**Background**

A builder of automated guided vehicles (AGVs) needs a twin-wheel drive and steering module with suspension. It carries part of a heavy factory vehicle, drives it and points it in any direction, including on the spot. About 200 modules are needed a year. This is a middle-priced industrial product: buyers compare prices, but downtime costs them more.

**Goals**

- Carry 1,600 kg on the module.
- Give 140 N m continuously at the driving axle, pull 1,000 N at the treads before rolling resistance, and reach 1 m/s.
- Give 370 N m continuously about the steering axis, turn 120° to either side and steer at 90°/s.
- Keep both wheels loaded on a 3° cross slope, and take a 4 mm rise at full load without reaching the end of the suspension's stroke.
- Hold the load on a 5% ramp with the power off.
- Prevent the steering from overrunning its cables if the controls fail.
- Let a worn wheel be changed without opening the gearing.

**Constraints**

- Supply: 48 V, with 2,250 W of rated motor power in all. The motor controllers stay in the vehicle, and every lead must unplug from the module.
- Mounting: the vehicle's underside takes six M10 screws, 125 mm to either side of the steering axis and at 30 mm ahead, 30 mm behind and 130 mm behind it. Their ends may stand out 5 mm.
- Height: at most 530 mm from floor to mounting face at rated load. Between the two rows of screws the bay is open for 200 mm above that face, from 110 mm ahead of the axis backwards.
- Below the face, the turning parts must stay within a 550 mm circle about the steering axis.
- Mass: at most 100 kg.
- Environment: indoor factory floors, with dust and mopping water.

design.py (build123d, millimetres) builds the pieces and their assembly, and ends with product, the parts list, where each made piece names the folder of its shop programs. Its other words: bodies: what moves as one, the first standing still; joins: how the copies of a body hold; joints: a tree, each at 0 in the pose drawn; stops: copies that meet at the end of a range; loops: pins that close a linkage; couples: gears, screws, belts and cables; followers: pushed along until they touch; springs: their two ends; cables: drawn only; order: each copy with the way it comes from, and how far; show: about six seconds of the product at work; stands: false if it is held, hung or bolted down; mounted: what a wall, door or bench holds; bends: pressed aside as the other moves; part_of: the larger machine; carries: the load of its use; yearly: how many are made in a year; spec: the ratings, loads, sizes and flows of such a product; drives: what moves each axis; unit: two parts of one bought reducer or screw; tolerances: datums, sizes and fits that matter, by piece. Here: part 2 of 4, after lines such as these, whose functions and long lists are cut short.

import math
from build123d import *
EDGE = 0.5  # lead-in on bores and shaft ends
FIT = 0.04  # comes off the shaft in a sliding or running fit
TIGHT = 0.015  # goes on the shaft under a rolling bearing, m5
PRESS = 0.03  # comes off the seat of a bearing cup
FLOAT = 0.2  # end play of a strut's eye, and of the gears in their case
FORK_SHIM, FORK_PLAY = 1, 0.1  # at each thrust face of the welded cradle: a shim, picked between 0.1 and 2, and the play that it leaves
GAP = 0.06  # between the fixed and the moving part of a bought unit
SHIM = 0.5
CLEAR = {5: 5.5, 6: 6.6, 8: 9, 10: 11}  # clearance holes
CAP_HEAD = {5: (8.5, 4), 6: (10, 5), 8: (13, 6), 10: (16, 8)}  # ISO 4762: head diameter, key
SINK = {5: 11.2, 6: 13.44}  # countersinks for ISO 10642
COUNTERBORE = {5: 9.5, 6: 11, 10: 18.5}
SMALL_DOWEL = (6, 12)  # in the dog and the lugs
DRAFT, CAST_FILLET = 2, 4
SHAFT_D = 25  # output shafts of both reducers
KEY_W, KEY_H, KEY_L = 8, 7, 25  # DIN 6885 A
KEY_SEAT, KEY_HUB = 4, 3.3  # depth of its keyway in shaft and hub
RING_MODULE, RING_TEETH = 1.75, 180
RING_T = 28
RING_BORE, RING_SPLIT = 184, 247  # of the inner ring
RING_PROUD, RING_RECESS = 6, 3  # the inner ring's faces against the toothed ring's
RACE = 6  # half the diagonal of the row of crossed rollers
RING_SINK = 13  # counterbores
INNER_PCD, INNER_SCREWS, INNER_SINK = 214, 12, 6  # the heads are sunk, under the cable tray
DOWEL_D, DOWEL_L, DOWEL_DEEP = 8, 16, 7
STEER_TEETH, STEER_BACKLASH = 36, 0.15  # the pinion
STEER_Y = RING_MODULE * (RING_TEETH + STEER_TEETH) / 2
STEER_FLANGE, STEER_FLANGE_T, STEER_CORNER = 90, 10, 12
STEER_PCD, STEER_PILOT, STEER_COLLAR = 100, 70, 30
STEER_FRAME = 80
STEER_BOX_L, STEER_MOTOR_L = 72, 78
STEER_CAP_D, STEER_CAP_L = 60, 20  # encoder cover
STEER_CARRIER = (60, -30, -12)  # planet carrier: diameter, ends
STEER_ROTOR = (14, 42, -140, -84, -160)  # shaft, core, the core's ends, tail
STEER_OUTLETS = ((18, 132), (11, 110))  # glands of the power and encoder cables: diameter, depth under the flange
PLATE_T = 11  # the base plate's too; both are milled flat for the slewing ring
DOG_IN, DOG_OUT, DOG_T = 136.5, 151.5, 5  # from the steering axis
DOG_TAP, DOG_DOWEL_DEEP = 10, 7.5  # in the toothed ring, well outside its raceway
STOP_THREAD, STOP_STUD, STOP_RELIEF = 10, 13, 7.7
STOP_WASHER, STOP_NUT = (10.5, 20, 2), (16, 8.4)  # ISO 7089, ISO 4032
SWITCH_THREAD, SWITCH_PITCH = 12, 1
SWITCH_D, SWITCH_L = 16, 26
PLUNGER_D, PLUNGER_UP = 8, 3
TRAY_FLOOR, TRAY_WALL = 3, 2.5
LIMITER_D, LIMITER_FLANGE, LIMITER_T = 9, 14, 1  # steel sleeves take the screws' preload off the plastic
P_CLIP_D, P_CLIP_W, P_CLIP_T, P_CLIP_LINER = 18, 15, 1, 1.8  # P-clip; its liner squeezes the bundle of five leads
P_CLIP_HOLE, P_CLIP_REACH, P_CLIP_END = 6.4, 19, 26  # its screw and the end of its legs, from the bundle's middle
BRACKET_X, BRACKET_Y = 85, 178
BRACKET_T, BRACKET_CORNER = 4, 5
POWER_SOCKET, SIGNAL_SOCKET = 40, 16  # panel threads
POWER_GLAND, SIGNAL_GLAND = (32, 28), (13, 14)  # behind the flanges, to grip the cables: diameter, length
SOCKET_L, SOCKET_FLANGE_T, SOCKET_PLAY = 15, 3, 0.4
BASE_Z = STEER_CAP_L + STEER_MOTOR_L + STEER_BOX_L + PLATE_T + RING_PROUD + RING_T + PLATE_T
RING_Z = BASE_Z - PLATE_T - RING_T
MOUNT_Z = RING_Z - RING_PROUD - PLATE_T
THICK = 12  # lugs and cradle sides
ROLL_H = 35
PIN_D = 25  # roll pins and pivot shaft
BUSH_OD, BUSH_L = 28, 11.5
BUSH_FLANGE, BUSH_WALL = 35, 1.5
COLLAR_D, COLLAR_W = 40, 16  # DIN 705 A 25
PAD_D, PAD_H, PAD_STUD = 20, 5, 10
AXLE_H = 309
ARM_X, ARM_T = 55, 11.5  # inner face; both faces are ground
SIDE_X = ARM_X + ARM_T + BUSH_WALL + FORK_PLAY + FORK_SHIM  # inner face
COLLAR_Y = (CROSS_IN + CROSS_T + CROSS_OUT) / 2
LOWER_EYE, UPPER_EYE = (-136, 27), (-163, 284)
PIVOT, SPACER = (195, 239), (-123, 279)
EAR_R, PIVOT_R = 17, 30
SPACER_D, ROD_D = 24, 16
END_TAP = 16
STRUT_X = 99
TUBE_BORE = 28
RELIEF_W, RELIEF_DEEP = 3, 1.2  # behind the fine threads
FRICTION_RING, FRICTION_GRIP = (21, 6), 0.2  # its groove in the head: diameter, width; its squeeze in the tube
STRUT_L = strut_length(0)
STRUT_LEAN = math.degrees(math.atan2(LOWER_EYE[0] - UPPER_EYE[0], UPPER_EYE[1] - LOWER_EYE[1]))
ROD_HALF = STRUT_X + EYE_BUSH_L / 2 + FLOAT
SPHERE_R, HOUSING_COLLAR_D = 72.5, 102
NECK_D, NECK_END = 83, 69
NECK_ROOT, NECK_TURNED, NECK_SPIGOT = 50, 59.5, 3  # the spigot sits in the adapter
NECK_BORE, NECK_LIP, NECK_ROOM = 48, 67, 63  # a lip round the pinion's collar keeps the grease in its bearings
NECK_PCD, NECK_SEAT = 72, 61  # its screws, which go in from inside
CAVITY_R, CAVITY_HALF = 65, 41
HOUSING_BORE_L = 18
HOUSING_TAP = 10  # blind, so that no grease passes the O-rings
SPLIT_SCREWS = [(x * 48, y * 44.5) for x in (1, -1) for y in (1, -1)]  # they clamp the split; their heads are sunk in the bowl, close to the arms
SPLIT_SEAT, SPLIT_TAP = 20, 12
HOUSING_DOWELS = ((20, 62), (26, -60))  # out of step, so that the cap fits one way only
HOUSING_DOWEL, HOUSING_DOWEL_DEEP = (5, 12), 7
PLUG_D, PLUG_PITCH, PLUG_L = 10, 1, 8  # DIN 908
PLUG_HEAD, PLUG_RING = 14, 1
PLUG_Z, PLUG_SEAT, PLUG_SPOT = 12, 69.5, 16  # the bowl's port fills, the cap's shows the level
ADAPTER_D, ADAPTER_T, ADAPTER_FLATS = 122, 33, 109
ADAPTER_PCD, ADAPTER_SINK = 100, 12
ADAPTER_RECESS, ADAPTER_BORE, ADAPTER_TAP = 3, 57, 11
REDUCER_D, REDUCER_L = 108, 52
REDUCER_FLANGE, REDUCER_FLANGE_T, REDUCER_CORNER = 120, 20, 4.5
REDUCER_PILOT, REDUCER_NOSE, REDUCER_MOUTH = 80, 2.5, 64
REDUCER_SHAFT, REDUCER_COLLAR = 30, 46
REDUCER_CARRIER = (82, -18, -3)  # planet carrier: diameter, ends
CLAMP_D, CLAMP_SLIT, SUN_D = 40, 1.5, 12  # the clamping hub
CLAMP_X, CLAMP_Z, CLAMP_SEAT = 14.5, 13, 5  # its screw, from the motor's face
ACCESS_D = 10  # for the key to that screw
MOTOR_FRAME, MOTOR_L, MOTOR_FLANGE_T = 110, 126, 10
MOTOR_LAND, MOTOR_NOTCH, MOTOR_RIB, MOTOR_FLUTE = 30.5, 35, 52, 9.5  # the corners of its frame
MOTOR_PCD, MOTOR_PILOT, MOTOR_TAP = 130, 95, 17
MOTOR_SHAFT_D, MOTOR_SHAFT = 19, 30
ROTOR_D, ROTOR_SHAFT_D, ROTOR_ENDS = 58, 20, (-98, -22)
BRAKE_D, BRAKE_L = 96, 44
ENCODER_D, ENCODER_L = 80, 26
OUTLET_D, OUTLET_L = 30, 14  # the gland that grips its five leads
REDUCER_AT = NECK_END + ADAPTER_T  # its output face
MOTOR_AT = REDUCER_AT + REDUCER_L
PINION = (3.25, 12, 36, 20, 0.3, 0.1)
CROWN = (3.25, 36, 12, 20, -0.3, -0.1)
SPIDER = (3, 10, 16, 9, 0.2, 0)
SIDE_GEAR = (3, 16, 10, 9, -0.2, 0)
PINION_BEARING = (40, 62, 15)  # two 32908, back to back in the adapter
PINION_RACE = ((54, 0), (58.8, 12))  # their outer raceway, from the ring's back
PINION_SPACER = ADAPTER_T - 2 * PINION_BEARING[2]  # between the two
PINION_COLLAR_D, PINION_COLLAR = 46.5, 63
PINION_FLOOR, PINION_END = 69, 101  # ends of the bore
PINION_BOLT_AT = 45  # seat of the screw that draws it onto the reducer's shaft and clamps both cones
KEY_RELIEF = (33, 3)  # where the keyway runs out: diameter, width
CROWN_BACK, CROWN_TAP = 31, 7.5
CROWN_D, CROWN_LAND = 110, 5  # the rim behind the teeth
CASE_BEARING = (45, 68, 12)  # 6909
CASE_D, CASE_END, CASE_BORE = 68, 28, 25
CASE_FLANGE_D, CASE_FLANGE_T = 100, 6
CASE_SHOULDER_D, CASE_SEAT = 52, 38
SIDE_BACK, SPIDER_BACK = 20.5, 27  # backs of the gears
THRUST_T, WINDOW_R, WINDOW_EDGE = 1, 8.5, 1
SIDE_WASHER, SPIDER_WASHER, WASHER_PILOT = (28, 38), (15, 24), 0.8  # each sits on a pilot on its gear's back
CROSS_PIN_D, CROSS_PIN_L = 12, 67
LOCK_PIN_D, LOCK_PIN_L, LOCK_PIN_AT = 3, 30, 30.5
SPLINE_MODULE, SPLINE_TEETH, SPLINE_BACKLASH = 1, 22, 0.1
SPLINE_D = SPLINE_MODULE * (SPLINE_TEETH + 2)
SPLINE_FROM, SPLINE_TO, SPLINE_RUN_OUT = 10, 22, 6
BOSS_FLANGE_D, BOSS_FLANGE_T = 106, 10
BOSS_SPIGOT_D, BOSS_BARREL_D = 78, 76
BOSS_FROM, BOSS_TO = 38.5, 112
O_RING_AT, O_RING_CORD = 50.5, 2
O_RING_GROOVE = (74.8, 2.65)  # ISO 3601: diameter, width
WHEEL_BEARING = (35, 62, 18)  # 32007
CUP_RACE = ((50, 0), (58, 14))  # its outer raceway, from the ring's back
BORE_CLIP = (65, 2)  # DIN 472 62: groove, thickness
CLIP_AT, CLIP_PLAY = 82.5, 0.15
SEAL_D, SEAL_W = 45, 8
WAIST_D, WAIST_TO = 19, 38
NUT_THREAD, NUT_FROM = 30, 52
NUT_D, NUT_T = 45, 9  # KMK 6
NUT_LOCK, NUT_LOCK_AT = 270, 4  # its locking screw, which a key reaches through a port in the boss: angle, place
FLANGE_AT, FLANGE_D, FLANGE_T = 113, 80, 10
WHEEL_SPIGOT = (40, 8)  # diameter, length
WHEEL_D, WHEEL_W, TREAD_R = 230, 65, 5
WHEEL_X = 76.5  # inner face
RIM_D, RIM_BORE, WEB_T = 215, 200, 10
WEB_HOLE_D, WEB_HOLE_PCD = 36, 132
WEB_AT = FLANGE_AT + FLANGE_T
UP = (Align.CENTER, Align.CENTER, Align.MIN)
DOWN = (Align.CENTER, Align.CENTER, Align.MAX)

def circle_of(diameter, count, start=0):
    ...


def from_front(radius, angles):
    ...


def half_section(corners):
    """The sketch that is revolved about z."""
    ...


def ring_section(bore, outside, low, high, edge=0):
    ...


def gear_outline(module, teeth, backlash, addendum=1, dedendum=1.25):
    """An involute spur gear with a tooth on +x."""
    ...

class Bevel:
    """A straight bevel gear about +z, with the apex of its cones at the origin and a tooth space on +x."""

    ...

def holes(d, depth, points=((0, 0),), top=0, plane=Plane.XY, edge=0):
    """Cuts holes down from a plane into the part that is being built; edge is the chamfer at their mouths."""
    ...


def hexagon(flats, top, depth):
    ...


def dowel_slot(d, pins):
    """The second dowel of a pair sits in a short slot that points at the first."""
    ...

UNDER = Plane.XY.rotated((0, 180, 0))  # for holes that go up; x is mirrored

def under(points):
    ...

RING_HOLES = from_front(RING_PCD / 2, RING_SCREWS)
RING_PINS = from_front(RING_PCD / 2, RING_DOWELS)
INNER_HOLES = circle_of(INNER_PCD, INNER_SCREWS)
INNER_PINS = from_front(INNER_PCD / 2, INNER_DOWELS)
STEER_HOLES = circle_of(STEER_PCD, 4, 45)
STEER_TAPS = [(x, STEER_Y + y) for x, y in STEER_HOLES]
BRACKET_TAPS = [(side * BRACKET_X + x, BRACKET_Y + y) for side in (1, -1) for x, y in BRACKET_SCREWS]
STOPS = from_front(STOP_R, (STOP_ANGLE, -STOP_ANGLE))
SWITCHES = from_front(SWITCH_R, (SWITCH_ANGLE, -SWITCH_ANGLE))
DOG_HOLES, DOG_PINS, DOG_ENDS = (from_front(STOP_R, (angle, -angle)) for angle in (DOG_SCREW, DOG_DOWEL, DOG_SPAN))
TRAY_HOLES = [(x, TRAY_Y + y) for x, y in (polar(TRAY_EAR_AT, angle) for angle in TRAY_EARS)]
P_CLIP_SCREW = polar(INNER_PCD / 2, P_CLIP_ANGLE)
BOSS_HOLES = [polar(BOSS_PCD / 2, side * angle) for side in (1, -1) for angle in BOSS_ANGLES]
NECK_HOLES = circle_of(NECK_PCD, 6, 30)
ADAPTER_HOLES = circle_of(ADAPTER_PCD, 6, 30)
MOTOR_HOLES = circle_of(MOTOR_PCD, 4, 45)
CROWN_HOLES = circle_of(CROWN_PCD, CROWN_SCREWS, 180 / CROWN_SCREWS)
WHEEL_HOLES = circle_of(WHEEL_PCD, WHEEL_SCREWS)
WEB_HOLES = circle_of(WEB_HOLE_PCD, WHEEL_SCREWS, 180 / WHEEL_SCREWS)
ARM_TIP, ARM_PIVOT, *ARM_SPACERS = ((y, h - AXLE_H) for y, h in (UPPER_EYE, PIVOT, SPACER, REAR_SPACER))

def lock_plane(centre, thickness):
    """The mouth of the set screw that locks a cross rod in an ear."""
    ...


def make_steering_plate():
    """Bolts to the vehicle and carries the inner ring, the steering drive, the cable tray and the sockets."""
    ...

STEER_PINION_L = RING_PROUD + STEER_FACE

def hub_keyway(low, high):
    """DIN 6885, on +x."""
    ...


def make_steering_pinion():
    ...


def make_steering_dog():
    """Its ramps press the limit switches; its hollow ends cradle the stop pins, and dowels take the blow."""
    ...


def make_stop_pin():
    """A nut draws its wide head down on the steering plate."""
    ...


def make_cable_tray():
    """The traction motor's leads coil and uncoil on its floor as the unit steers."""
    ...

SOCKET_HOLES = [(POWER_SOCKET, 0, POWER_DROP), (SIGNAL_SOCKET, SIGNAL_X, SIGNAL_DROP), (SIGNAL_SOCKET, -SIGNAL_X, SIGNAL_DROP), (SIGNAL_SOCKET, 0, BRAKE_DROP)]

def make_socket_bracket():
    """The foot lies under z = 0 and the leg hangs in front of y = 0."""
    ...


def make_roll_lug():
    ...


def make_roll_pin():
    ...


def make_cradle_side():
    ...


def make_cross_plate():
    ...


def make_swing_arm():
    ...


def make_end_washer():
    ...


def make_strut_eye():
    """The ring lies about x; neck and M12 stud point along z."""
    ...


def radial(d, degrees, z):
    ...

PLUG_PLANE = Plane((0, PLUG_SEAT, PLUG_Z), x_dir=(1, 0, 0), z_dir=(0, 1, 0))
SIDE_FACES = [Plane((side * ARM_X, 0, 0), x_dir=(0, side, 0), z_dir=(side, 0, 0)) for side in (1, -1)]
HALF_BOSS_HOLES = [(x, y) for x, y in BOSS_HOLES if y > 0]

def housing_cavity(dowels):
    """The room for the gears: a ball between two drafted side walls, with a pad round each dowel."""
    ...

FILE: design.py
def housing_dome(half_width=ARM_X):
    """The outside of either half, above the split."""
    flat = math.sqrt(SPHERE_R**2 - (HOUSING_COLLAR_D / 2) ** 2)
    with BuildPart() as dome:
        with BuildSketch():
            with BuildLine():
                Polyline((flat, HOUSING_COLLAR_D / 2), (half_width, HOUSING_COLLAR_D / 2), (half_width, 0), (-half_width, 0), (-half_width, HOUSING_COLLAR_D / 2), (-flat, HOUSING_COLLAR_D / 2))
                ThreePointArc((-flat, HOUSING_COLLAR_D / 2), (0, SPHERE_R), (flat, HOUSING_COLLAR_D / 2))
            make_face()
        revolve(axis=Axis.X, revolution_arc=180)
    return dome.part


def machine_half(dowels):
    """What is cut in either half: the dowel holes, the two bores with their tapped holes, and the port."""
    holes(HOUSING_DOWEL[0], HOUSING_DOWEL_DEEP, under(dowels), plane=UNDER, edge=0.3)
    for face in SIDE_FACES:
        holes(BOSS_SPIGOT_D, HOUSING_BORE_L, plane=face, edge=2 * EDGE)
        holes(6, HOUSING_TAP, HALF_BOSS_HOLES, plane=face)
    holes(PLUG_SPOT, SPHERE_R - PLUG_SEAT, top=SPHERE_R - PLUG_SEAT, plane=PLUG_PLANE)
    holes(PLUG_D, PLUG_L + 2, plane=PLUG_PLANE)


def make_housing_cap():
    with BuildPart() as cap:
        add(housing_dome())
        add(housing_cavity(HOUSING_DOWELS), mode=Mode.SUBTRACT)
        machine_half(HOUSING_DOWELS[:1])
        holes(5, SPLIT_TAP, SPLIT_SCREWS, plane=UNDER)
        extrude(dowel_slot(HOUSING_DOWEL[0], HOUSING_DOWELS), HOUSING_DOWEL_DEEP, mode=Mode.SUBTRACT)
    return cap.part


NECK_FACE = NECK_END + NECK_SPIGOT
NECK_CAST = [(NECK_D + 3 + 2 * (NECK_TURNED - z) * math.tan(math.radians(DRAFT)), z) for z in (NECK_ROOT, NECK_TURNED)]
NECK = [(NECK_BORE, NECK_ROOT), *NECK_CAST, (NECK_D - FIT, NECK_TURNED), (NECK_D - FIT, NECK_FACE, EDGE), (NECK_ROOM, NECK_FACE), (NECK_ROOM, NECK_LIP), (NECK_BORE, NECK_LIP, EDGE)]


def make_housing_bowl():
    """The half with the neck, which points along +z here."""
    with BuildPart() as bowl:
        add(housing_dome())
        holes(NECK_D - 1, SPHERE_R - NECK_ROOT, top=SPHERE_R)
        revolve(half_section(NECK), Axis.Z)
        add(housing_cavity(under(HOUSING_DOWELS)), mode=Mode.SUBTRACT)
        machine_half(under(HOUSING_DOWELS))
        holes(CLEAR[5], NECK_FACE - NECK_SEAT, NECK_HOLES, NECK_FACE)
        holes(COUNTERBORE[5], NECK_SEAT - CAVITY_HALF, NECK_HOLES, NECK_SEAT)
        holes(CLEAR[5], SPLIT_SEAT, SPLIT_SCREWS, SPLIT_SEAT)
        holes(COUNTERBORE[5], NECK_ROOT - SPLIT_SEAT, SPLIT_SCREWS, NECK_ROOT)
    return bowl.part


ADAPTER_FLOOR, PINION_CUP_SEAT = ADAPTER_T - NECK_SPIGOT, PINION_BEARING[1] - PRESS
ADAPTER_SHOULDER = (PINION_BEARING[2], PINION_BEARING[2] + PINION_SPACER)  # between the cups
REDUCER_ADAPTER = [(REDUCER_PILOT, 0, EDGE), (ADAPTER_D, 0, EDGE), (ADAPTER_D, ADAPTER_T, EDGE), (NECK_D, ADAPTER_T, EDGE), (NECK_D, ADAPTER_FLOOR), (PINION_CUP_SEAT, ADAPTER_FLOOR, EDGE),
                   (PINION_CUP_SEAT, ADAPTER_SHOULDER[1]), (ADAPTER_BORE, ADAPTER_SHOULDER[1]), (ADAPTER_BORE, ADAPTER_SHOULDER[0]), (PINION_CUP_SEAT, ADAPTER_SHOULDER[0]),
                   (PINION_CUP_SEAT, ADAPTER_RECESS, EDGE), (REDUCER_PILOT, ADAPTER_RECESS)]


def make_reducer_adapter():
    """It carries both of the pinion's bearings."""
    with BuildPart() as adapter:
        revolve(half_section(REDUCER_ADAPTER), Axis.Z)
        Box(ADAPTER_FLATS, 2 * ADAPTER_D, ADAPTER_T, align=UP, mode=Mode.INTERSECT)  # it passes between the arms
        with Locations(*[(x, y, ADAPTER_T) for x, y in ADAPTER_HOLES]):
            CounterBoreHole(CLEAR[5] / 2, COUNTERBORE[5] / 2, ADAPTER_SINK)
        holes(5, ADAPTER_TAP, NECK_HOLES, ADAPTER_FLOOR)
    return adapter.part


# ---------------------------------------------------------------- bevel stage and differential

PINION_RIM, CROWN_RIM = Bevel(*PINION).rim(), Bevel(*CROWN).rim()
PINION_SHOULDER = NECK_END - SHIM  # the shim on it sets the mounting distance
PINION_JOURNAL, CASE_JOURNAL = PINION_BEARING[0] + TIGHT, CASE_BEARING[0] + TIGHT
BEVEL_PINION = [(COUNTERBORE[6], PINION_RIM[0][1]), *PINION_RIM, (PINION_RIM[3][0], PINION_COLLAR), (PINION_COLLAR_D, PINION_COLLAR), (PINION_COLLAR_D, PINION_SHOULDER),
                (PINION_JOURNAL, PINION_SHOULDER), (PINION_JOURNAL, PINION_END, 1), (SHAFT_D, PINION_END, EDGE), (SHAFT_D, PINION_FLOOR + KEY_RELIEF[1]),
                (KEY_RELIEF[0], PINION_FLOOR + KEY_RELIEF[1]), (KEY_RELIEF[0], PINION_FLOOR), (CLEAR[6], PINION_FLOOR), (CLEAR[6], PINION_BOLT_AT), (COUNTERBORE[6], PINION_BOLT_AT)]


def make_bevel_pinion():
    """Its hub is the coupling to the reducer's shaft."""
    with BuildPart() as pinion:
        revolve(half_section(BEVEL_PINION), Axis.Z)
        add(Bevel(*PINION).spaces(), mode=Mode.SUBTRACT)
        add(hub_keyway(PINION_FLOOR + 1, PINION_END), mode=Mode.SUBTRACT)
    return pinion.part


CROWN_GEAR = [(CASE_D, CROWN_RIM[0][1], EDGE), *CROWN_RIM, (CROWN_D, CROWN_BACK - CROWN_LAND), (CROWN_D, CROWN_BACK, EDGE), (CASE_D, CROWN_BACK, 1)]


def make_crown_gear():
    with BuildPart() as crown:
        revolve(half_section(CROWN_GEAR), Axis.Z)
        add(Bevel(*CROWN).spaces(), mode=Mode.SUBTRACT)
        holes(6, CROWN_TAP, CROWN_HOLES, CROWN_BACK)
    return crown.part


CASE_HALF, CASE_BACK = CASE_SEAT + CASE_BEARING[2], CROWN_BACK + CASE_FLANGE_T
CASE_WINDOW = (2 * (SPIDER_BACK + THRUST_T) + FLOAT, 2 * (SIDE_BACK + THRUST_T) + FLOAT)
DIFFERENTIAL_CASE = [(CASE_BORE, -CASE_HALF, EDGE), (CASE_JOURNAL, -CASE_HALF, 1), (CASE_JOURNAL, -CASE_SEAT), (CASE_SHOULDER_D, -CASE_SEAT), (CASE_SHOULDER_D, -CASE_END),
                     (CASE_D - FIT, -CASE_END, EDGE), (CASE_D - FIT, CROWN_BACK), (CASE_FLANGE_D, CROWN_BACK, EDGE), (CASE_FLANGE_D, CASE_BACK), (CASE_SHOULDER_D, CASE_BACK),
                     (CASE_SHOULDER_D, CASE_SEAT), (CASE_JOURNAL, CASE_SEAT), (CASE_JOURNAL, CASE_HALF, 1), (CASE_BORE, CASE_HALF, EDGE)]


def make_differential_case():
    """The cross pin lies along x; the gears slide in through the window, along y."""
    with BuildPart() as case:
        revolve(half_section(DIFFERENTIAL_CASE), Axis.Z)
        with BuildSketch(Plane.XZ):
            RectangleRounded(*CASE_WINDOW, WINDOW_R)
        extrude(amount=CASE_D / 2, both=True, mode=Mode.SUBTRACT)
        with BuildSketch(Plane.ZX.offset(CASE_D / 2 - WINDOW_EDGE)):  # lead-in, where the side washers arrive
            RectangleRounded(*CASE_WINDOW[::-1], WINDOW_R)
        extrude(amount=WINDOW_EDGE, taper=-45, mode=Mode.SUBTRACT)
        holes(CROSS_PIN_D, CASE_D, top=CASE_D / 2, plane=Plane.YZ)
        holes(LOCK_PIN_D, CASE_BACK + CASE_END, [(LOCK_PIN_AT, 0)], CASE_BACK)  # right through, so that the spring pin can be driven out
        with Locations(*[(x, y, CASE_BACK) for x, y in CROWN_HOLES]):
            CounterSinkHole(CLEAR[6] / 2, SINK[6] / 2, CASE_FLANGE_T, counter_sink_angle=90)
    return case.part


CROSS_PIN = [(0, -CROSS_PIN_L / 2), (CROSS_PIN_D - FIT, -CROSS_PIN_L / 2, EDGE), (CROSS_PIN_D - FIT, CROSS_PIN_L / 2, EDGE), (0, CROSS_PIN_L / 2)]


def make_cross_pin():
    with BuildPart() as pin:
        revolve(half_section(CROSS_PIN), Axis.Z)
        holes(LOCK_PIN_D, CROSS_PIN_D, top=CROSS_PIN_D / 2, plane=Plane.YZ.shift_origin((0, 0, LOCK_PIN_AT)))
    return pin.part


def make_side_gear():
    """The mouth of its spline is a cone, which the half shaft finds by itself."""
    rim, pilot, end = Bevel(*SIDE_GEAR).rim(), SIDE_WASHER[0] - FIT, SIDE_BACK + WASHER_PILOT
    with BuildPart() as gear:
        revolve(half_section([(0, rim[0][1]), *rim, (SIDE_WASHER[1], SIDE_BACK), (pilot, SIDE_BACK), (pilot, end), (SPLINE_D + 2, end), (SPLINE_D - 4, end - 3), (0, end - 3)]), Axis.Z)
        add(Bevel(*SIDE_GEAR).spaces(), mode=Mode.SUBTRACT)
        extrude(gear_outline(SPLINE_MODULE, SPLINE_TEETH, 0, 1.2, 1), end, dir=(0, 0, 1), mode=Mode.SUBTRACT)
    return gear.part


def make_spider_gear():
    rim, pilot, end = Bevel(*SPIDER).rim(), SPIDER_WASHER[0] - FIT, SPIDER_BACK + WASHER_PILOT
    with BuildPart() as gear:
        revolve(half_section([(CROSS_PIN_D, rim[0][1]), *rim, (22, SPIDER_BACK), (pilot, SPIDER_BACK), (pilot, end), (CROSS_PIN_D, end, EDGE)]), Axis.Z)
        add(Bevel(*SPIDER).spaces(), mode=Mode.SUBTRACT)
    return gear.part


# ---------------------------------------------------------------- bosses, half shafts and wheels

BOSS_AT, CUP_SEAT = ARM_X + ARM_T, WHEEL_BEARING[1] - PRESS
NUT_AT, SHAFT_SHOULDER = CLIP_AT - WHEEL_BEARING[2], CLIP_AT + BORE_CLIP[1] + WHEEL_BEARING[2]
KEY_PORT = radial(BOSS_SPIGOT_D, NUT_LOCK, NUT_AT - NUT_T + NUT_LOCK_AT)  # the arm covers it
BEARING_BOSS = [(CASE_BEARING[1], BOSS_FROM, EDGE), (BOSS_SPIGOT_D - FIT, BOSS_FROM, 1), (BOSS_SPIGOT_D - FIT, O_RING_AT), (O_RING_GROOVE[0], O_RING_AT),
                (O_RING_GROOVE[0], O_RING_AT + O_RING_GROOVE[1]), (BOSS_SPIGOT_D - FIT, O_RING_AT + O_RING_GROOVE[1]), (BOSS_SPIGOT_D - FIT, BOSS_AT), (BOSS_FLANGE_D, BOSS_AT, EDGE),
                (BOSS_FLANGE_D, BOSS_AT + BOSS_FLANGE_T, EDGE), (BOSS_BARREL_D, BOSS_AT + BOSS_FLANGE_T), (BOSS_BARREL_D, BOSS_TO, 1), (CUP_SEAT, BOSS_TO, EDGE),
                (CUP_SEAT, CLIP_AT + BORE_CLIP[1]), (BORE_CLIP[0], CLIP_AT + BORE_CLIP[1]), (BORE_CLIP[0], CLIP_AT - CLIP_PLAY), (CUP_SEAT, CLIP_AT - CLIP_PLAY),
                (CUP_SEAT, CASE_HALF + SHIM, EDGE), (CASE_BEARING[1], CASE_HALF + SHIM)]


def make_bearing_boss():
    with BuildPart() as boss:
        revolve(half_section(BEARING_BOSS), Axis.Z)
        holes(CLEAR[6], BOSS_FLANGE_T, BOSS_HOLES, BOSS_AT + BOSS_FLANGE_T)
        holes(8, BOSS_SPIGOT_D / 2, plane=KEY_PORT)
    return boss.part


WHEEL_JOURNAL, JOURNAL_FROM = WHEEL_BEARING[0] + TIGHT, NUT_AT + 1
THREAD_END = JOURNAL_FROM - RELIEF_W
HALF_SHAFT = [(0, SPLINE_FROM), (SPLINE_D, SPLINE_FROM, 1), (SPLINE_D, SPLINE_TO), (WAIST_D, SPLINE_TO + SPLINE_RUN_OUT), (WAIST_D, WAIST_TO), (CASE_BORE - 0.3, WAIST_TO + 4), (CASE_BORE - 0.3, NUT_FROM),
              (NUT_THREAD, NUT_FROM, RELIEF_DEEP), (NUT_THREAD, THREAD_END), (NUT_THREAD - 2 * RELIEF_DEEP, THREAD_END), (NUT_THREAD - 2 * RELIEF_DEEP, JOURNAL_FROM),
              (WHEEL_JOURNAL, JOURNAL_FROM, 1), (WHEEL_JOURNAL, SHAFT_SHOULDER), (SEAL_D, SHAFT_SHOULDER, 1), (SEAL_D, FLANGE_AT), (FLANGE_D, FLANGE_AT, EDGE), (FLANGE_D, WEB_AT, EDGE),
              (WHEEL_SPIGOT[0] - FIT, WEB_AT), (WHEEL_SPIGOT[0] - FIT, WEB_AT + WHEEL_SPIGOT[1], 1), (0, WEB_AT + WHEEL_SPIGOT[1])]


def make_half_shaft():
    with BuildPart() as shaft:
        revolve(half_section(HALF_SHAFT), Axis.Z)
        with BuildSketch():  # the spline's tooth spaces
            Circle(SPLINE_D)
            add(gear_outline(SPLINE_MODULE, SPLINE_TEETH, SPLINE_BACKLASH, 1.1), mode=Mode.SUBTRACT)
        extrude(amount=SPLINE_TO + SPLINE_RUN_OUT, mode=Mode.SUBTRACT)
        holes(8, FLANGE_T, WHEEL_HOLES, WEB_AT)
    return shaft.part


WHEEL_HUB = [(WHEEL_SPIGOT[0], WEB_AT, EDGE), (RIM_BORE, WEB_AT, 2), (RIM_BORE, WHEEL_X, 1), (RIM_D, WHEEL_X), (RIM_D, WHEEL_X + WHEEL_W), (RIM_BORE, WHEEL_X + WHEEL_W, 1),
             (RIM_BORE, WEB_AT + WEB_T, 2), (WHEEL_SPIGOT[0], WEB_AT + WEB_T, EDGE)]


def make_wheel_hub():
    with BuildPart() as hub:
        revolve(half_section(WHEEL_HUB), Axis.Z)
        holes(CLEAR[8], WEB_T, WHEEL_HOLES, WEB_AT + WEB_T)
        holes(WEB_HOLE_D, WEB_T, WEB_HOLES, WEB_AT + WEB_T)
    return hub.part


def make_tread():
    with BuildPart() as tread:
        revolve(ring_section(RIM_D, WHEEL_D, WHEEL_X, WHEEL_X + WHEEL_W), Axis.Z)
        fillet(tread.edges().filter_by(GeomType.CIRCLE).group_by(SortBy.RADIUS)[-1], TREAD_R)
    return tread.part


# ---------------------------------------------------------------- bought units


def race(grow):
    """The row of crossed rollers, from the inner ring's side."""
    middle = RING_T / 2
    return [(RING_SPLIT + grow, middle - RACE - grow / 2), (RING_SPLIT + 2 * RACE + 2 * grow, middle), (RING_SPLIT + grow, middle + RACE + grow / 2)]


def make_toothed_ring():
    with BuildPart() as ring:
        extrude(gear_outline(RING_MODULE, RING_TEETH, STEER_BACKLASH), RING_T, dir=(0, 0, 1))
        revolve(half_section([(0, 0), (RING_SPLIT + GAP, 0), *race(GAP), (RING_SPLIT + GAP, RING_T), (0, RING_T)]), Axis.Z, mode=Mode.SUBTRACT)
        holes(CLEAR[10], RING_T, RING_HOLES, RING_T)
        holes(DOWEL_D, DOWEL_L - DOWEL_DEEP, RING_PINS, RING_T)
        holes(17.5, RING_SINK, under(RING_HOLES), plane=UNDER)
        holes(5, DOG_TAP, DOG_HOLES, plane=UNDER)
        holes(SMALL_DOWEL[0], DOG_DOWEL_DEEP, DOG_PINS, plane=UNDER)
    return ring.part


def make_inner_ring():
    low, high = -RING_PROUD, RING_T - RING_RECESS
    with BuildPart() as ring:
        revolve(half_section([(RING_BORE, low, 1), (RING_SPLIT, low, 1), *race(0), (RING_SPLIT, high, 1), (RING_BORE, high, 1)]), Axis.Z)
        holes(10, 20, under(INNER_HOLES), RING_PROUD, UNDER)
        holes(DOWEL_D, DOWEL_L - DOWEL_DEEP, under(INNER_PINS), RING_PROUD, UNDER)
    return ring.part


def key_seat(middle):
    """The floor of a shaft's keyway to DIN 6885, on +x."""
    return Plane((SHAFT_D / 2 - KEY_SEAT, 0, middle), x_dir=(0, 0, 1), z_dir=(1, 0, 0))


def shaft_keyway(middle):
    with BuildPart() as slot:
        with BuildSketch(key_seat(middle)):
            SlotOverall(KEY_L, KEY_W)
        extrude(amount=KEY_H)
    return slot.part


def make_key():
    with BuildPart() as key:
        with BuildSketch():
            SlotOverall(KEY_L, KEY_W)
        extrude(amount=KEY_H)
        chamfer(key.edges().filter_by(Plane.XY), 0.3)
    return key.part


def make_steering_gearbox():
    """Its flange bears on z = 0."""
    carrier, low, high = STEER_CARRIER
    with BuildPart() as box:
        with BuildSketch():
            RectangleRounded(STEER_FLANGE, STEER_FLANGE, STEER_CORNER)
        extrude(amount=-STEER_FLANGE_T)
        Cylinder(STEER_FRAME / 2, STEER_BOX_L, align=DOWN)
        revolve(ring_section(0, STEER_PILOT - FIT, 0, PLATE_T - 2, EDGE), Axis.Z)
        revolve(half_section([(0, low), (carrier + GAP, low), (carrier + GAP, high), (STEER_COLLAR + GAP, high), (STEER_COLLAR + GAP, PLATE_T), (0, PLATE_T)]), Axis.Z, mode=Mode.SUBTRACT)
        holes(CLEAR[6], STEER_FLANGE_T, STEER_HOLES)
        holes(STEER_ROTOR[0] + GAP, STEER_BOX_L)
    return box.part


STEER_SHAFT_END = PLATE_T + STEER_PINION_L - 1
STEER_KEY_AT = PLATE_T + STEER_PINION_L / 2 - 1


def make_steering_output():
    carrier, low, high = STEER_CARRIER
    with BuildPart() as shaft:
        revolve(half_section([(0, low + GAP), (carrier, low + GAP), (carrier, high - GAP), (STEER_COLLAR, high - GAP), (STEER_COLLAR, PLATE_T), (SHAFT_D - 0.02, PLATE_T),
                              (SHAFT_D - 0.02, STEER_SHAFT_END, EDGE), (0, STEER_SHAFT_END)]), Axis.Z)
        add(shaft_keyway(STEER_KEY_AT), mode=Mode.SUBTRACT)
        holes(6, END_TAP, top=STEER_SHAFT_END)
    return shaft.part


def steering_rotor_section(play):
    shaft, core, low, high, tail = STEER_ROTOR
    return half_section([(0, tail - play), (shaft + play, tail - play), (shaft + play, low - play), (core + 10 * play, low - play), (core + 10 * play, high + play),
                         (shaft + play, high + play), (shaft + play, STEER_CARRIER[1] - 0.5), (0, STEER_CARRIER[1] - 0.5)])


def make_steering_rotor():
    with BuildPart() as rotor:
        revolve(steering_rotor_section(0), Axis.Z)
    return rotor.part


def make_steering_motor():
    with BuildPart() as motor:
        with BuildSketch(Plane.XY.offset(-STEER_BOX_L)) as frame:
            Rectangle(STEER_FRAME, STEER_FRAME)
            chamfer(frame.vertices(), 18)
        extrude(amount=-STEER_MOTOR_L)
        revolve(ring_section(0, STEER_CAP_D, -STEER_BOX_L - STEER_MOTOR_L - STEER_CAP_L, -STEER_BOX_L - 10, 3), Axis.Z)
        revolve(steering_rotor_section(GAP), Axis.Z, mode=Mode.SUBTRACT)
        for d, depth in STEER_OUTLETS:
            with Locations(radial(STEER_FRAME, 270, -depth).location):
                Cylinder(d / 2, 10, align=UP)
    return motor.part


def make_reducer():
    """Its output face is z = 0. It has no output bearings: the carrier floats, and the bevel pinion carries it."""
    back, (carrier, low, high) = REDUCER_FLANGE_T - REDUCER_L, REDUCER_CARRIER
    with BuildPart() as case:
        revolve(half_section([(REDUCER_MOUTH, REDUCER_NOSE), (REDUCER_PILOT - FIT, REDUCER_NOSE, EDGE), (REDUCER_PILOT - FIT, 0), (REDUCER_D, 0), (REDUCER_D, back),
                              (CLAMP_D + GAP, back), (CLAMP_D + GAP, low - 6), (carrier + 2, low - 6), (carrier + 2, high + 1), (REDUCER_MOUTH, high + 1)]), Axis.Z)
        holes(5, 12, ADAPTER_HOLES)
    return case.part


CLAMP_PLANE = Plane((CLAMP_X, CLAMP_SEAT, CLAMP_Z), x_dir=(1, 0, 0), z_dir=(0, 1, 0))
ACCESS_AT = REDUCER_FLANGE / 2 - CLAMP_SEAT


def make_reducer_flange():
    """The reducer's square motor flange; the motor bears on z = 0."""
    with BuildPart() as flange:
        with BuildSketch() as square:
            Rectangle(REDUCER_FLANGE, REDUCER_FLANGE)
            chamfer(square.vertices(), REDUCER_CORNER)
            Circle(22, mode=Mode.SUBTRACT)
        extrude(amount=REDUCER_FLANGE_T)
        holes(MOTOR_PILOT, 5, plane=UNDER, edge=EDGE)
        holes(8, MOTOR_TAP, MOTOR_HOLES, plane=UNDER)
        holes(ACCESS_D, ACCESS_AT, top=ACCESS_AT, plane=CLAMP_PLANE)
    return flange.part


def make_reducer_input():
    """Clamping hub and sun wheel; the motor's face is z = 0."""
    floor, collar = MOTOR_SHAFT + 1, REDUCER_L + REDUCER_CARRIER[1]
    with BuildPart() as hub:
        revolve(half_section([(MOTOR_SHAFT_D, 6, EDGE), (CLAMP_D, 6), (CLAMP_D, collar - 6 + GAP), (CLAMP_D + 6, collar - 6 + GAP), (CLAMP_D + 6, collar),
                              (SUN_D, collar), (SUN_D, collar + 14), (0, collar + 14), (0, floor), (MOTOR_SHAFT_D, floor)]), Axis.Z)
        Box(21, CLAMP_SLIT, 21, align=(Align.MIN, Align.CENTER, Align.MIN), mode=Mode.SUBTRACT)
        with Locations((0, 0, 20)):
            Box(21, 42, CLAMP_SLIT, align=(Align.MIN, Align.CENTER, Align.MIN), mode=Mode.SUBTRACT)
        holes(9, 20, top=20, plane=CLAMP_PLANE)
        holes(CLEAR[5], CLAMP_SEAT, plane=CLAMP_PLANE)
        holes(5, 25, plane=CLAMP_PLANE)
    return hub.part


def make_access_plug():
    with BuildPart() as plug:
        revolve(half_section([(0, -6), (ACCESS_D, -6, EDGE), (ACCESS_D, 0), (ACCESS_D + 2, 0), (ACCESS_D + 2, 1, EDGE), (0, 1)]), Axis.Z)
    return plug.part


REDUCER_KEY_AT = REDUCER_SHAFT - 1 - KEY_L / 2


def make_reducer_output():
    """Planet carrier and output shaft."""
    carrier, low, high = REDUCER_CARRIER
    with BuildPart() as shaft:
        revolve(half_section([(SUN_D + GAP, low + GAP), (carrier, low + GAP), (carrier, high), (REDUCER_COLLAR, high), (REDUCER_COLLAR, 0), (SHAFT_D - 0.02, 0),
                              (SHAFT_D - 0.02, REDUCER_SHAFT, EDGE), (0, REDUCER_SHAFT), (0, low + 14 + GAP), (SUN_D + GAP, low + 14 + GAP)]), Axis.Z)
        add(shaft_keyway(REDUCER_KEY_AT), mode=Mode.SUBTRACT)
        holes(6, END_TAP, top=REDUCER_SHAFT)
    return shaft.part

def make_traction_motor():
    """Its flange bears on z = 0."""
    half, bend, bore = MOTOR_FRAME / 2, MOTOR_NOTCH + MOTOR_FLUTE, ROTOR_SHAFT_D + GAP
    with BuildPart() as motor:
        with BuildSketch() as flange:
            Rectangle(MOTOR_FRAME, MOTOR_FRAME)
            chamfer(flange.vertices(), half - MOTOR_RIB)
        extrude(amount=-MOTOR_L)
        with BuildSketch(Plane.XY.offset(-MOTOR_FLANGE_T)):  # the corners are notched for the screws
            with BuildSketch(mode=Mode.PRIVATE) as notch:
                with BuildLine():
                    Polyline((MOTOR_NOTCH, bend), (MOTOR_NOTCH, MOTOR_RIB), (MOTOR_LAND, half), (half, half), (half, MOTOR_LAND), (MOTOR_RIB, MOTOR_NOTCH), (bend, MOTOR_NOTCH))
                    RadiusArc((bend, MOTOR_NOTCH), (MOTOR_NOTCH, bend), MOTOR_FLUTE)
                make_face()
            with PolarLocations(0, 4):
                add(notch.sketch)
        extrude(amount=-MOTOR_L, mode=Mode.SUBTRACT)
        revolve(ring_section(0, MOTOR_PILOT - FIT, -1, 4, EDGE), Axis.Z)
        revolve(half_section([(0, -MOTOR_L), (bore, -MOTOR_L), (bore, ROTOR_ENDS[0] - GAP), (ROTOR_D + 1, ROTOR_ENDS[0] - GAP), (ROTOR_D + 1, ROTOR_ENDS[1] + GAP),
                              (bore, ROTOR_ENDS[1] + GAP), (bore, 4), (0, 4)]), Axis.Z, mode=Mode.SUBTRACT)
        holes(CLEAR[8], MOTOR_FLANGE_T, MOTOR_HOLES)
    return motor.part


def make_traction_rotor():
    tail = -MOTOR_L - BRAKE_L - 10
    with BuildPart() as rotor:
        revolve(half_section([(0, tail), (10, tail), (10, -MOTOR_L - BRAKE_L + 1), (ROTOR_SHAFT_D, -MOTOR_L - BRAKE_L + 1), (ROTOR_SHAFT_D, ROTOR_ENDS[0]),
                              (ROTOR_D, ROTOR_ENDS[0]), (ROTOR_D, ROTOR_ENDS[1]), (ROTOR_SHAFT_D, ROTOR_ENDS[1]), (ROTOR_SHAFT_D, 4),
                              (MOTOR_SHAFT_D, 4), (MOTOR_SHAFT_D, MOTOR_SHAFT, EDGE), (0, MOTOR_SHAFT)]), Axis.Z)
    return rotor.part


def make_traction_brake():
    with BuildPart() as brake:
        revolve(half_section([(21, 0), (BRAKE_D, 0), (BRAKE_D, -BRAKE_L, 3), (21, -BRAKE_L)]), Axis.Z)
    return brake.part


def make_traction_encoder():
    """The end cover, with the gland of the leads on the axis."""
    with BuildPart() as cover:
        revolve(half_section([(11, 0), (ENCODER_D, 0), (ENCODER_D, -ENCODER_L, 3), (0, -ENCODER_L), (0, -11), (11, -11)]), Axis.Z)
        revolve(ring_section(0, OUTLET_D, -ENCODER_L - OUTLET_L, -ENCODER_L + 2, 1.5), Axis.Z)
    return cover.part


def make_limit_switch():
    """Its M12 x 1 barrel is screwed home in the milled plate, which sets its height; the hexagon bears on z = 0."""
    with BuildPart() as switch:
        with BuildSketch():
            RegularPolygon(17 / 2, 6, major_radius=False)
        extrude(amount=-5)
        revolve(half_section([(0, -SWITCH_L), (SWITCH_D, -SWITCH_L, 2), (SWITCH_D, 0), (SWITCH_THREAD, 0), (SWITCH_THREAD, PLATE_T, EDGE), (PLUNGER_D + GAP, PLATE_T), (PLUNGER_D + GAP, -4),
                              (11, -4), (11, -9), (0, -9)]), Axis.Z)
        revolve(ring_section(0, 11, -9, -4), Axis.Z, mode=Mode.SUBTRACT)
        holes(PLUNGER_D + GAP, 5)
    return switch.part


def make_switch_plunger():
    with BuildPart() as plunger:
        revolve(half_section([(0, -6), (10.5, -6), (10.5, -4), (PLUNGER_D, -4), (PLUNGER_D, PLATE_T + PLUNGER_UP), (0, PLATE_T + PLUNGER_UP)]), Axis.Z)
        fillet(plunger.edges().group_by(Axis.Z)[-1], PLUNGER_D / 2 - 0.5)
    return plunger.part


def socket(thread, gland, contacts, contact_d, key):
    """A panel socket that goes in from behind, with its lead on: the flange bears on z = 0, and the plug comes from +z. key is the angle of its coding rib."""
    mouth, back = thread - 4, -SOCKET_FLANGE_T
    with BuildPart() as shell:
        revolve(half_section([(0, back - gland[1]), (gland[0], back - gland[1], 1.5), (gland[0], back), (thread + 6, back, EDGE), (thread + 6, 0), (thread, 0), (thread, SOCKET_L, 1),
                              (mouth, SOCKET_L), (mouth, 6), (0, 6)]), Axis.Z)
        holes(contact_d, 8, circle_of(0.55 * mouth, contacts), 6)
        with PolarLocations(mouth / 2 - 0.5, 1, key), Locations((0, 0, 6)):
            Box(1.6, 2, 8, align=UP)
    return shell.part


def make_traction_power_socket():
    return socket(POWER_SOCKET, POWER_GLAND, 4, 6, 90)


def make_steering_power_socket():
    return socket(POWER_SOCKET, POWER_GLAND, 4, 3.6, 135)


def make_traction_encoder_socket():
    return socket(SIGNAL_SOCKET, SIGNAL_GLAND, 8, 0.8, 70)


def make_steering_encoder_socket():
    return socket(SIGNAL_SOCKET, SIGNAL_GLAND, 12, 0.6, 105)


def make_right_limit_socket():
    return socket(SIGNAL_SOCKET, SIGNAL_GLAND, 5, 1, 180)


def make_left_limit_socket():
    return socket(SIGNAL_SOCKET, SIGNAL_GLAND, 4, 1, 225)


def make_brake_socket():
    return socket(SIGNAL_SOCKET, SIGNAL_GLAND, 4, 1.5, 315)


P_CLIP_H = P_CLIP_D / 2 + P_CLIP_LINER + P_CLIP_T  # of the bundle's middle


def make_p_clip_band():
    """Its legs lie on z = 0 and point along +x; the bundle runs along y."""
    with BuildPart() as band:
        with BuildSketch(Plane.XZ):
            with Locations((0, P_CLIP_H)):
                Circle(P_CLIP_H)
            Rectangle(P_CLIP_END, 2 * P_CLIP_T, align=Align.MIN)
            with Locations((0, P_CLIP_H)):
                Circle(P_CLIP_H - P_CLIP_T, mode=Mode.SUBTRACT)
        extrude(amount=P_CLIP_W / 2, both=True)
        fillet(band.edges().filter_by(Axis.Z).group_by(Axis.X)[-1], 0.4 * P_CLIP_W)
        holes(P_CLIP_HOLE, 2 * P_CLIP_T, [(P_CLIP_REACH, 0)], 2 * P_CLIP_T)
    return band.part


def make_p_clip_liner():
    with BuildPart() as liner:
        with BuildSketch(Plane.XZ), Locations((0, P_CLIP_H)):
            Circle(P_CLIP_H - P_CLIP_T)
            Circle(P_CLIP_D / 2, mode=Mode.SUBTRACT)
        extrude(amount=P_CLIP_W / 2 + P_CLIP_T, both=True)
    return liner.part


def make_tray_sleeve():
    """Its flange bears on z = 0."""
    with BuildPart() as sleeve:
        revolve(half_section([(CLEAR[6], -TRAY_FLOOR), (LIMITER_D, -TRAY_FLOOR, 0.3), (LIMITER_D, 0), (LIMITER_FLANGE, 0), (LIMITER_FLANGE, LIMITER_T), (CLEAR[6], LIMITER_T)]), Axis.Z)
    return sleeve.part


def hex_nut(thread, flats, height):
    with BuildPart() as nut:
        with BuildSketch():
            RegularPolygon(flats / 2, 6, major_radius=False)
            Circle(thread / 2, mode=Mode.SUBTRACT)
        extrude(amount=height)
    return nut.part


def make_power_nut():
    return hex_nut(POWER_SOCKET, 46, 5)


def make_signal_nut():
    return hex_nut(SIGNAL_SOCKET, 19, 2.8)


# ---------------------------------------------------------------- standard parts


def ring(bore, outside, height, edge=0):
    with BuildPart() as part:
        revolve(ring_section(bore, outside, 0, height, edge), Axis.Z)
    return part.part


def ball_ring(bearing, outer):
    """One ring of a deep-groove bearing; the row of balls is drawn as part of the inner one."""
    bore, outside, width = bearing
    pitch, ball = (bore + outside) / 2, 0.3 * (outside - bore)
    with BuildPart() as part:
        if outer:
            revolve(ring_section(pitch + 0.6 * ball, outside, 0, width, 0.3), Axis.Z)
        else:
            revolve(half_section([(bore, 0, 0.6), (pitch - 0.6 * ball, 0), (pitch - 0.6 * ball, width), (bore, width, 0.6)]), Axis.Z)
        with Locations((0, 0, width / 2)):
            Torus(pitch / 2, ball / 2 + 0.02 * outer, mode=Mode.SUBTRACT if outer else Mode.ADD)
    return part.part


def make_case_bearing_outer():
    return ball_ring(CASE_BEARING, True)


def make_case_bearing_inner():
    return ball_ring(CASE_BEARING, False)


def taper_cup(bearing, race):
    with BuildPart() as cup:
        revolve(half_section([race[0], (bearing[1], 0, 0.6), (bearing[1], race[1][1]), race[1]]), Axis.Z)
    return cup.part


def make_pinion_bearing_cup():
    return taper_cup(PINION_BEARING, PINION_RACE)


def make_pinion_bearing_cone():
    """The inner ring and its row of rollers as one."""
    bore, _, width = PINION_BEARING
    with BuildPart() as cone:
        revolve(half_section([(bore, 0, 0.5), (45, 0), (45, 2.5), (54.35, 1), (58.7, 11.9), (50, 13), (50, width), (bore, width, 0.6)]), Axis.Z)
    return cone.part


def make_wheel_bearing_cup():
    return taper_cup(WHEEL_BEARING, CUP_RACE)


def make_wheel_bearing_cone():
    """The inner ring and its row of rollers as one."""
    bore, _, width = WHEEL_BEARING
    with BuildPart() as cone:
        revolve(half_section([(bore, 0, 0.5), (41, 0), (41, 3.5), (50.8, 1.5), (57.9, 13.9), (47.5, 15.4), (47.5, width), (bore, width, 1)]), Axis.Z)
    return cone.part


def make_lip_seal():
    """The air side lies on z = 0."""
    d, outside, w = SEAL_D, WHEEL_BEARING[1], SEAL_W
    with BuildPart() as seal:
        revolve(half_section([(d + 3.5, 0), (outside, 0, 0.6), (outside, w, 0.6), (outside - 4.5, w), (outside - 4.5, 2.2), (d + 5, 2.2), (d + 6, w - 0.4), (d + 3.6, w - 0.4), (d, 5.8), (d + 3.3, 2.2)]), Axis.Z)
    return seal.part


def make_o_ring():
    with BuildPart() as o_ring:
        Torus((O_RING_GROOVE[0] + BOSS_SPIGOT_D) / 4, O_RING_CORD / 2)
    return o_ring.part


def make_bore_circlip():
    """Seated in its groove."""
    (groove, thickness), width = BORE_CLIP, 5.5
    with BuildPart() as clip:
        with BuildSketch():
            Circle(groove / 2)
            Circle(groove / 2 - width, mode=Mode.SUBTRACT)
            Rectangle(6, groove, align=(Align.CENTER, Align.MAX), mode=Mode.SUBTRACT)
            with Locations(*from_front((groove - width) / 2, (10, -10))):
                Circle(1.25, mode=Mode.SUBTRACT)
        extrude(amount=thickness)
    return clip.part


def make_bearing_nut():
    with BuildPart() as nut:
        revolve(half_section([(NUT_THREAD, 0), (NUT_D, 0, EDGE), (NUT_D, NUT_T, 2.5), (NUT_THREAD, NUT_T)]), Axis.Z)
        with PolarLocations(NUT_D / 2, 4, 45):
            Box(4, 5, NUT_T, align=UP, mode=Mode.SUBTRACT)
        holes(5, NUT_D / 2, plane=radial(NUT_D, NUT_LOCK, NUT_LOCK_AT))
    return nut.part


def make_pivot_bush():
    """The flange bears on z = 0."""
    end = BUSH_WALL - BUSH_L
    with BuildPart() as bush:
        revolve(half_section([(PIN_D, end), (BUSH_OD, end, 0.3), (BUSH_OD, 0), (BUSH_FLANGE, 0), (BUSH_FLANGE, BUSH_WALL), (PIN_D, BUSH_WALL, EDGE)]), Axis.Z)
    return bush.part


def make_friction_ring():
    """Slit, so that it opens over the rod's head and lets the air pass."""
    with BuildPart() as part:
        revolve(ring_section(FRICTION_RING[0], TUBE_BORE + 2 * FRICTION_GRIP, 0, FRICTION_RING[1], EDGE), Axis.Z)
        Box(TUBE_BORE, 2, FRICTION_RING[1], align=(Align.MIN, Align.CENTER, Align.MIN), mode=Mode.SUBTRACT)
    return part.part


def make_set_collar():
    with BuildPart() as collar:
        revolve(ring_section(PIN_D, COLLAR_D, 0, COLLAR_W, EDGE), Axis.Z)
        holes(8, COLLAR_D / 2, plane=radial(COLLAR_D, 90, COLLAR_W / 2))
    return collar.part


def make_roll_pad():
    with BuildPart() as pad:
        revolve(half_section([(0, -PAD_STUD), (6, -PAD_STUD, 0.6), (6, 0), (PAD_D, 0), (PAD_D, PAD_H, 1), (0, PAD_H)]), Axis.Z)
    return pad.part


def screw(d, length, head, key, top, depth):
    """The head's corners start at the shank; the shank points to -z."""
    with BuildPart() as part:
        revolve(half_section([(0, -length), (d, -length, 0.6), *head, (0, top)]), Axis.Z)
        add(hexagon(key, top, depth), mode=Mode.SUBTRACT)
    return part.part


def cap_screw(d, length):
    across, key = CAP_HEAD[d]
    return screw(d, length, [(d, 0), (across, 0), (across, d, d / 10)], key, d, 0.55 * d)


def button_screw(d, length):
    return screw(d, length, [(d * across, d * up) for across, up in ((1, 0), (1.75, 0), (1.75, 0.08), (1.58, 0.25), (1.27, 0.43), (0.83, 0.55))], round(0.62 * d), 0.55 * d, 0.35 * d)


def sunk_screw(d, length):
    return screw(d, length, [(d, (d - SINK[d]) / 2), (SINK[d], 0)], round(0.62 * d), 0, 0.4 * d)


def set_screw(d, length):
    return screw(d, length, [(d, 0)], d / 2, 0, d / 2)


def make_grease_plug():
    return screw(PLUG_D, PLUG_L, [(PLUG_D, 0), (PLUG_HEAD, 0), (PLUG_HEAD, 3, EDGE)], 5, 3, 5)


def dowel(d, length):
    return ring(0, d, length, d / 10)


# ---------------------------------------------------------------- places


def frame(origin, z_dir, x_dir):
    return Plane(origin, x_dir=x_dir, z_dir=z_dir).location


def along_x(side, x, point):
    """z points outward along the axle, from the given distance off the middle; point is (y, height)."""
    return frame((side * x, point[0], BASE_Z + point[1]), (side, 0, 0), (0, 1, 0))


def along_y(end, y):
    """On the roll axis, z pointing outward and y upward."""
    return frame((0, end * y, BASE_Z + ROLL_H), (0, end, 0), (-end, 0, 0))


SIDES = (1, -1)  # right, left; or back, front
FLIP = Rot(180, 0, 0)
AXLE_Z = BASE_Z + AXLE_H
AXLE = Pos(0, 0, AXLE_Z)
BOWL = AXLE * Rot(0, 180, 0)
HUBS = [frame((0, 0, AXLE_Z), (side, 0, 0), (0, 0, -1)) for side in SIDES]
BOSSES = [hub * Rot(0, 0, 90) for hub in HUBS]  # y upward
CASE = HUBS[1]  # the crown gear is on the left
SPIDERS = [frame((0, 0, AXLE_Z), (0, 0, side), (1, 0, 0)) * Rot(0, 0, 180 / SPIDER[1]) for side in SIDES]
PINION_TURN = 180 / PINION[1]
PINION_PLACE = BOWL * Rot(0, 0, PINION_TURN)
REDUCER = Pos(0, 0, AXLE_Z - REDUCER_AT)
OUTPUT = REDUCER * Rot(0, 0, 180 - PINION_TURN)
MOTOR = Pos(0, 0, AXLE_Z - MOTOR_AT)
STEERING = Pos(0, STEER_Y, MOUNT_Z)
STEER_SHAFT = STEERING * Rot(0, 0, 180 / STEER_TEETH)
STRUTS = [Pos(side * STRUT_X, LOWER_EYE[0], BASE_Z + LOWER_EYE[1]) * Rot(STRUT_LEAN, 0, 0) for side in SIDES]
EYES = [strut * end for strut in STRUTS for end in (Pos(), Pos(0, 0, STRUT_L) * FLIP)]
ARMS = [along_x(1, x, (0, AXLE_H)) for x in (ARM_X, -BOSS_AT)]
CRADLE_SIDES = [along_x(1, x, (0, 0)) for x in (SIDE_X, -SIDE_X - THICK)]
BAR_ENDS = [along_x(side, x, point) for x, point in ((ROD_HALF, LOWER_EYE), (ROD_HALF, UPPER_EYE), (SIDE_X + THICK, PIVOT)) for side in SIDES]
WASHERS = BAR_ENDS + [STEER_SHAFT * Pos(0, 0, PLATE_T + STEER_PINION_L)]
COLLARS = [along_y(end, COLLAR_Y - COLLAR_W / 2) for end in SIDES]
BRACKETS = [Pos(side * BRACKET_X, BRACKET_Y, MOUNT_Z) for side in SIDES]
SOCKETS = [bracket * Pos(side * x, -BRACKET_T, -drop) * Rot(-90, 0, 0) for _, x, drop in SOCKET_HOLES for bracket, side in zip(BRACKETS, SIDES)][:-1]  # power, encoders, limits, and the brake on the right
TRAY_Z = MOUNT_Z - TRAY_FLOOR  # where the leads lie
P_CLIP = Pos(P_CLIP_SCREW[0] - P_CLIP_REACH, P_CLIP_SCREW[1], TRAY_Z - LIMITER_T) * FLIP
PINION_CUPS = [BOWL * Pos(0, 0, NECK_END + PINION_BEARING[2]) * FLIP, BOWL * Pos(0, 0, REDUCER_AT - PINION_BEARING[2])]
PORTS = [half * PLUG_PLANE.location for half in (AXLE, BOWL)]
LOCKS = [place * lock_plane(centre, thickness).location * Pos(0, 0, (ROD_D - FIT) / 2 + 8 - EAR_R)
         for places, centre, thickness in ((CRADLE_SIDES, LOWER_EYE, THICK), (ARMS, ARM_TIP, ARM_T)) for place in places]

if __name__ == "__main__":
    arm, side_plate, cross_plate, lug, roll_pin = make_swing_arm(), make_cradle_side(), make_cross_plate(), make_roll_lug(), make_roll_pin()
    eye, pivot_bush, washer, key = make_strut_eye(), make_pivot_bush(), make_end_washer(), make_key()
    small_dowel, fork_shim = dowel(*SMALL_DOWEL), ring(PIN_D + 0.1, BUSH_FLANGE, FORK_SHIM)
    half_shaft, side_gear, spider, cup, cone = make_half_shaft(), make_side_gear(), make_spider_gear(), make_wheel_bearing_cup(), make_wheel_bearing_cone()
    m5x20, m5x30, m6x12, m6x20, m6x30 = cap_screw(5, 20), cap_screw(5, 30), cap_screw(6, 12), cap_screw(6, 20), cap_screw(6, 30)
    m8x20, m8x25, m10x25 = cap_screw(8, 20), cap_screw(8, 25), cap_screw(10, 25)
    button6, button10, sunk12, sunk25 = button_screw(6, 16), button_screw(10, 20), sunk_screw(6, 12), sunk_screw(6, 25)
    bearing_seats = [hub * seat for hub in HUBS for seat in (Pos(0, 0, CLIP_AT) * FLIP, Pos(0, 0, CLIP_AT + BORE_CLIP[1]))]
    assembly = Compound(children=[
        Pos(0, 0, MOUNT_Z) * make_steering_plate(),  # Steering plate-1
        Pos(0, 0, RING_Z) * make_inner_ring(),  # Slewing inner ring-1
        Pos(0, 0, RING_Z) * make_toothed_ring(),  # Slewing toothed ring-1
        *[Pos(x, y, MOUNT_Z + INNER_SINK) * FLIP * button10 for x, y in INNER_HOLES],  # Inner ring screw
        *[Pos(x, y, RING_Z + RING_SINK) * FLIP * m10x25 for x, y in RING_HOLES],  # Ring screw
        *[Pos(x, y, MOUNT_Z + PLATE_T - DOWEL_DEEP) * dowel(DOWEL_D, DOWEL_L) for x, y in INNER_PINS],  # Ring dowel
        *[Pos(x, y, RING_Z + RING_T + DOWEL_DEEP - DOWEL_L) * dowel(DOWEL_D, DOWEL_L) for x, y in RING_PINS],  # Ring dowel
        STEERING * make_steering_gearbox(),  # Steering gearbox-1
        STEERING * make_steering_motor(),  # Steering motor-1
        STEERING * make_steering_rotor(),  # Steering rotor-1
        STEER_SHAFT * make_steering_output(),  # Steering output shaft-1
        STEER_SHAFT * key_seat(STEER_KEY_AT).location * key,  # Key-1
        STEER_SHAFT * Pos(0, 0, PLATE_T) * make_steering_pinion(),  # Steering pinion-1
        *[Pos(x, y, MOUNT_Z - STEER_FLANGE_T) * FLIP * m6x20 for x, y in STEER_TAPS],  # Gearbox screw
        Pos(0, 0, RING_Z) * Rot(0, 180, 0) * make_steering_dog(),  # Steering dog-1
        *[Pos(x, y, RING_Z - DOG_T) * FLIP * sunk_screw(5, 12) for x, y in DOG_HOLES],  # Dog screw with thread lock
        *[Pos(x, y, RING_Z + DOG_DOWEL_DEEP - SMALL_DOWEL[1]) * small_dowel for x, y in DOG_PINS],  # Dog dowel
        *[Pos(x, y, MOUNT_Z) * make_stop_pin() for x, y in STOPS],  # Stop pin
        *[Pos(x, y, MOUNT_Z) * FLIP * ring(*STOP_WASHER) for x, y in STOPS],  # Stop washer
        *[Pos(x, y, MOUNT_Z - STOP_WASHER[2]) * FLIP * hex_nut(STOP_THREAD, *STOP_NUT) for x, y in STOPS],  # Stop nut with thread lock
        *[Pos(x, y, MOUNT_Z) * make_limit_switch() for x, y in SWITCHES],  # Limit switch
        *[Pos(x, y, MOUNT_Z) * make_switch_plunger() for x, y in SWITCHES],  # Limit switch plunger
        Pos(0, 0, MOUNT_Z) * Rot(0, 180, 0) * make_cable_tray(),  # Cable tray-1
        *[Pos(x, y, TRAY_Z) * FLIP * make_tray_sleeve() for x, y in [*TRAY_HOLES, P_CLIP_SCREW]],  # Tray sleeve
        *[Pos(x, y, TRAY_Z - LIMITER_T) * FLIP * m6x12 for x, y in TRAY_HOLES],  # Tray screw with thread lock
        P_CLIP * make_p_clip_band(),  # P-clip band-1
        P_CLIP * make_p_clip_liner(),  # P-clip liner-1
        P_CLIP * Pos(P_CLIP_REACH, 0, 2 * P_CLIP_T) * m6x12,  # Tray screw with thread lock-5
        *[place * make_socket_bracket() for place in BRACKETS],  # Socket bracket
        *[Pos(x, y, MOUNT_Z - BRACKET_T) * FLIP * m6x12 for x, y in BRACKET_TAPS],  # Bracket screw with thread lock
        SOCKETS[0] * make_traction_power_socket(),  # Traction power socket-1
        SOCKETS[1] * make_steering_power_socket(),  # Steering power socket-1
        SOCKETS[2] * make_traction_encoder_socket(),  # Traction encoder socket-1
        SOCKETS[3] * make_steering_encoder_socket(),  # Steering encoder socket-1
        SOCKETS[4] * make_right_limit_socket(),  # Right limit socket-1
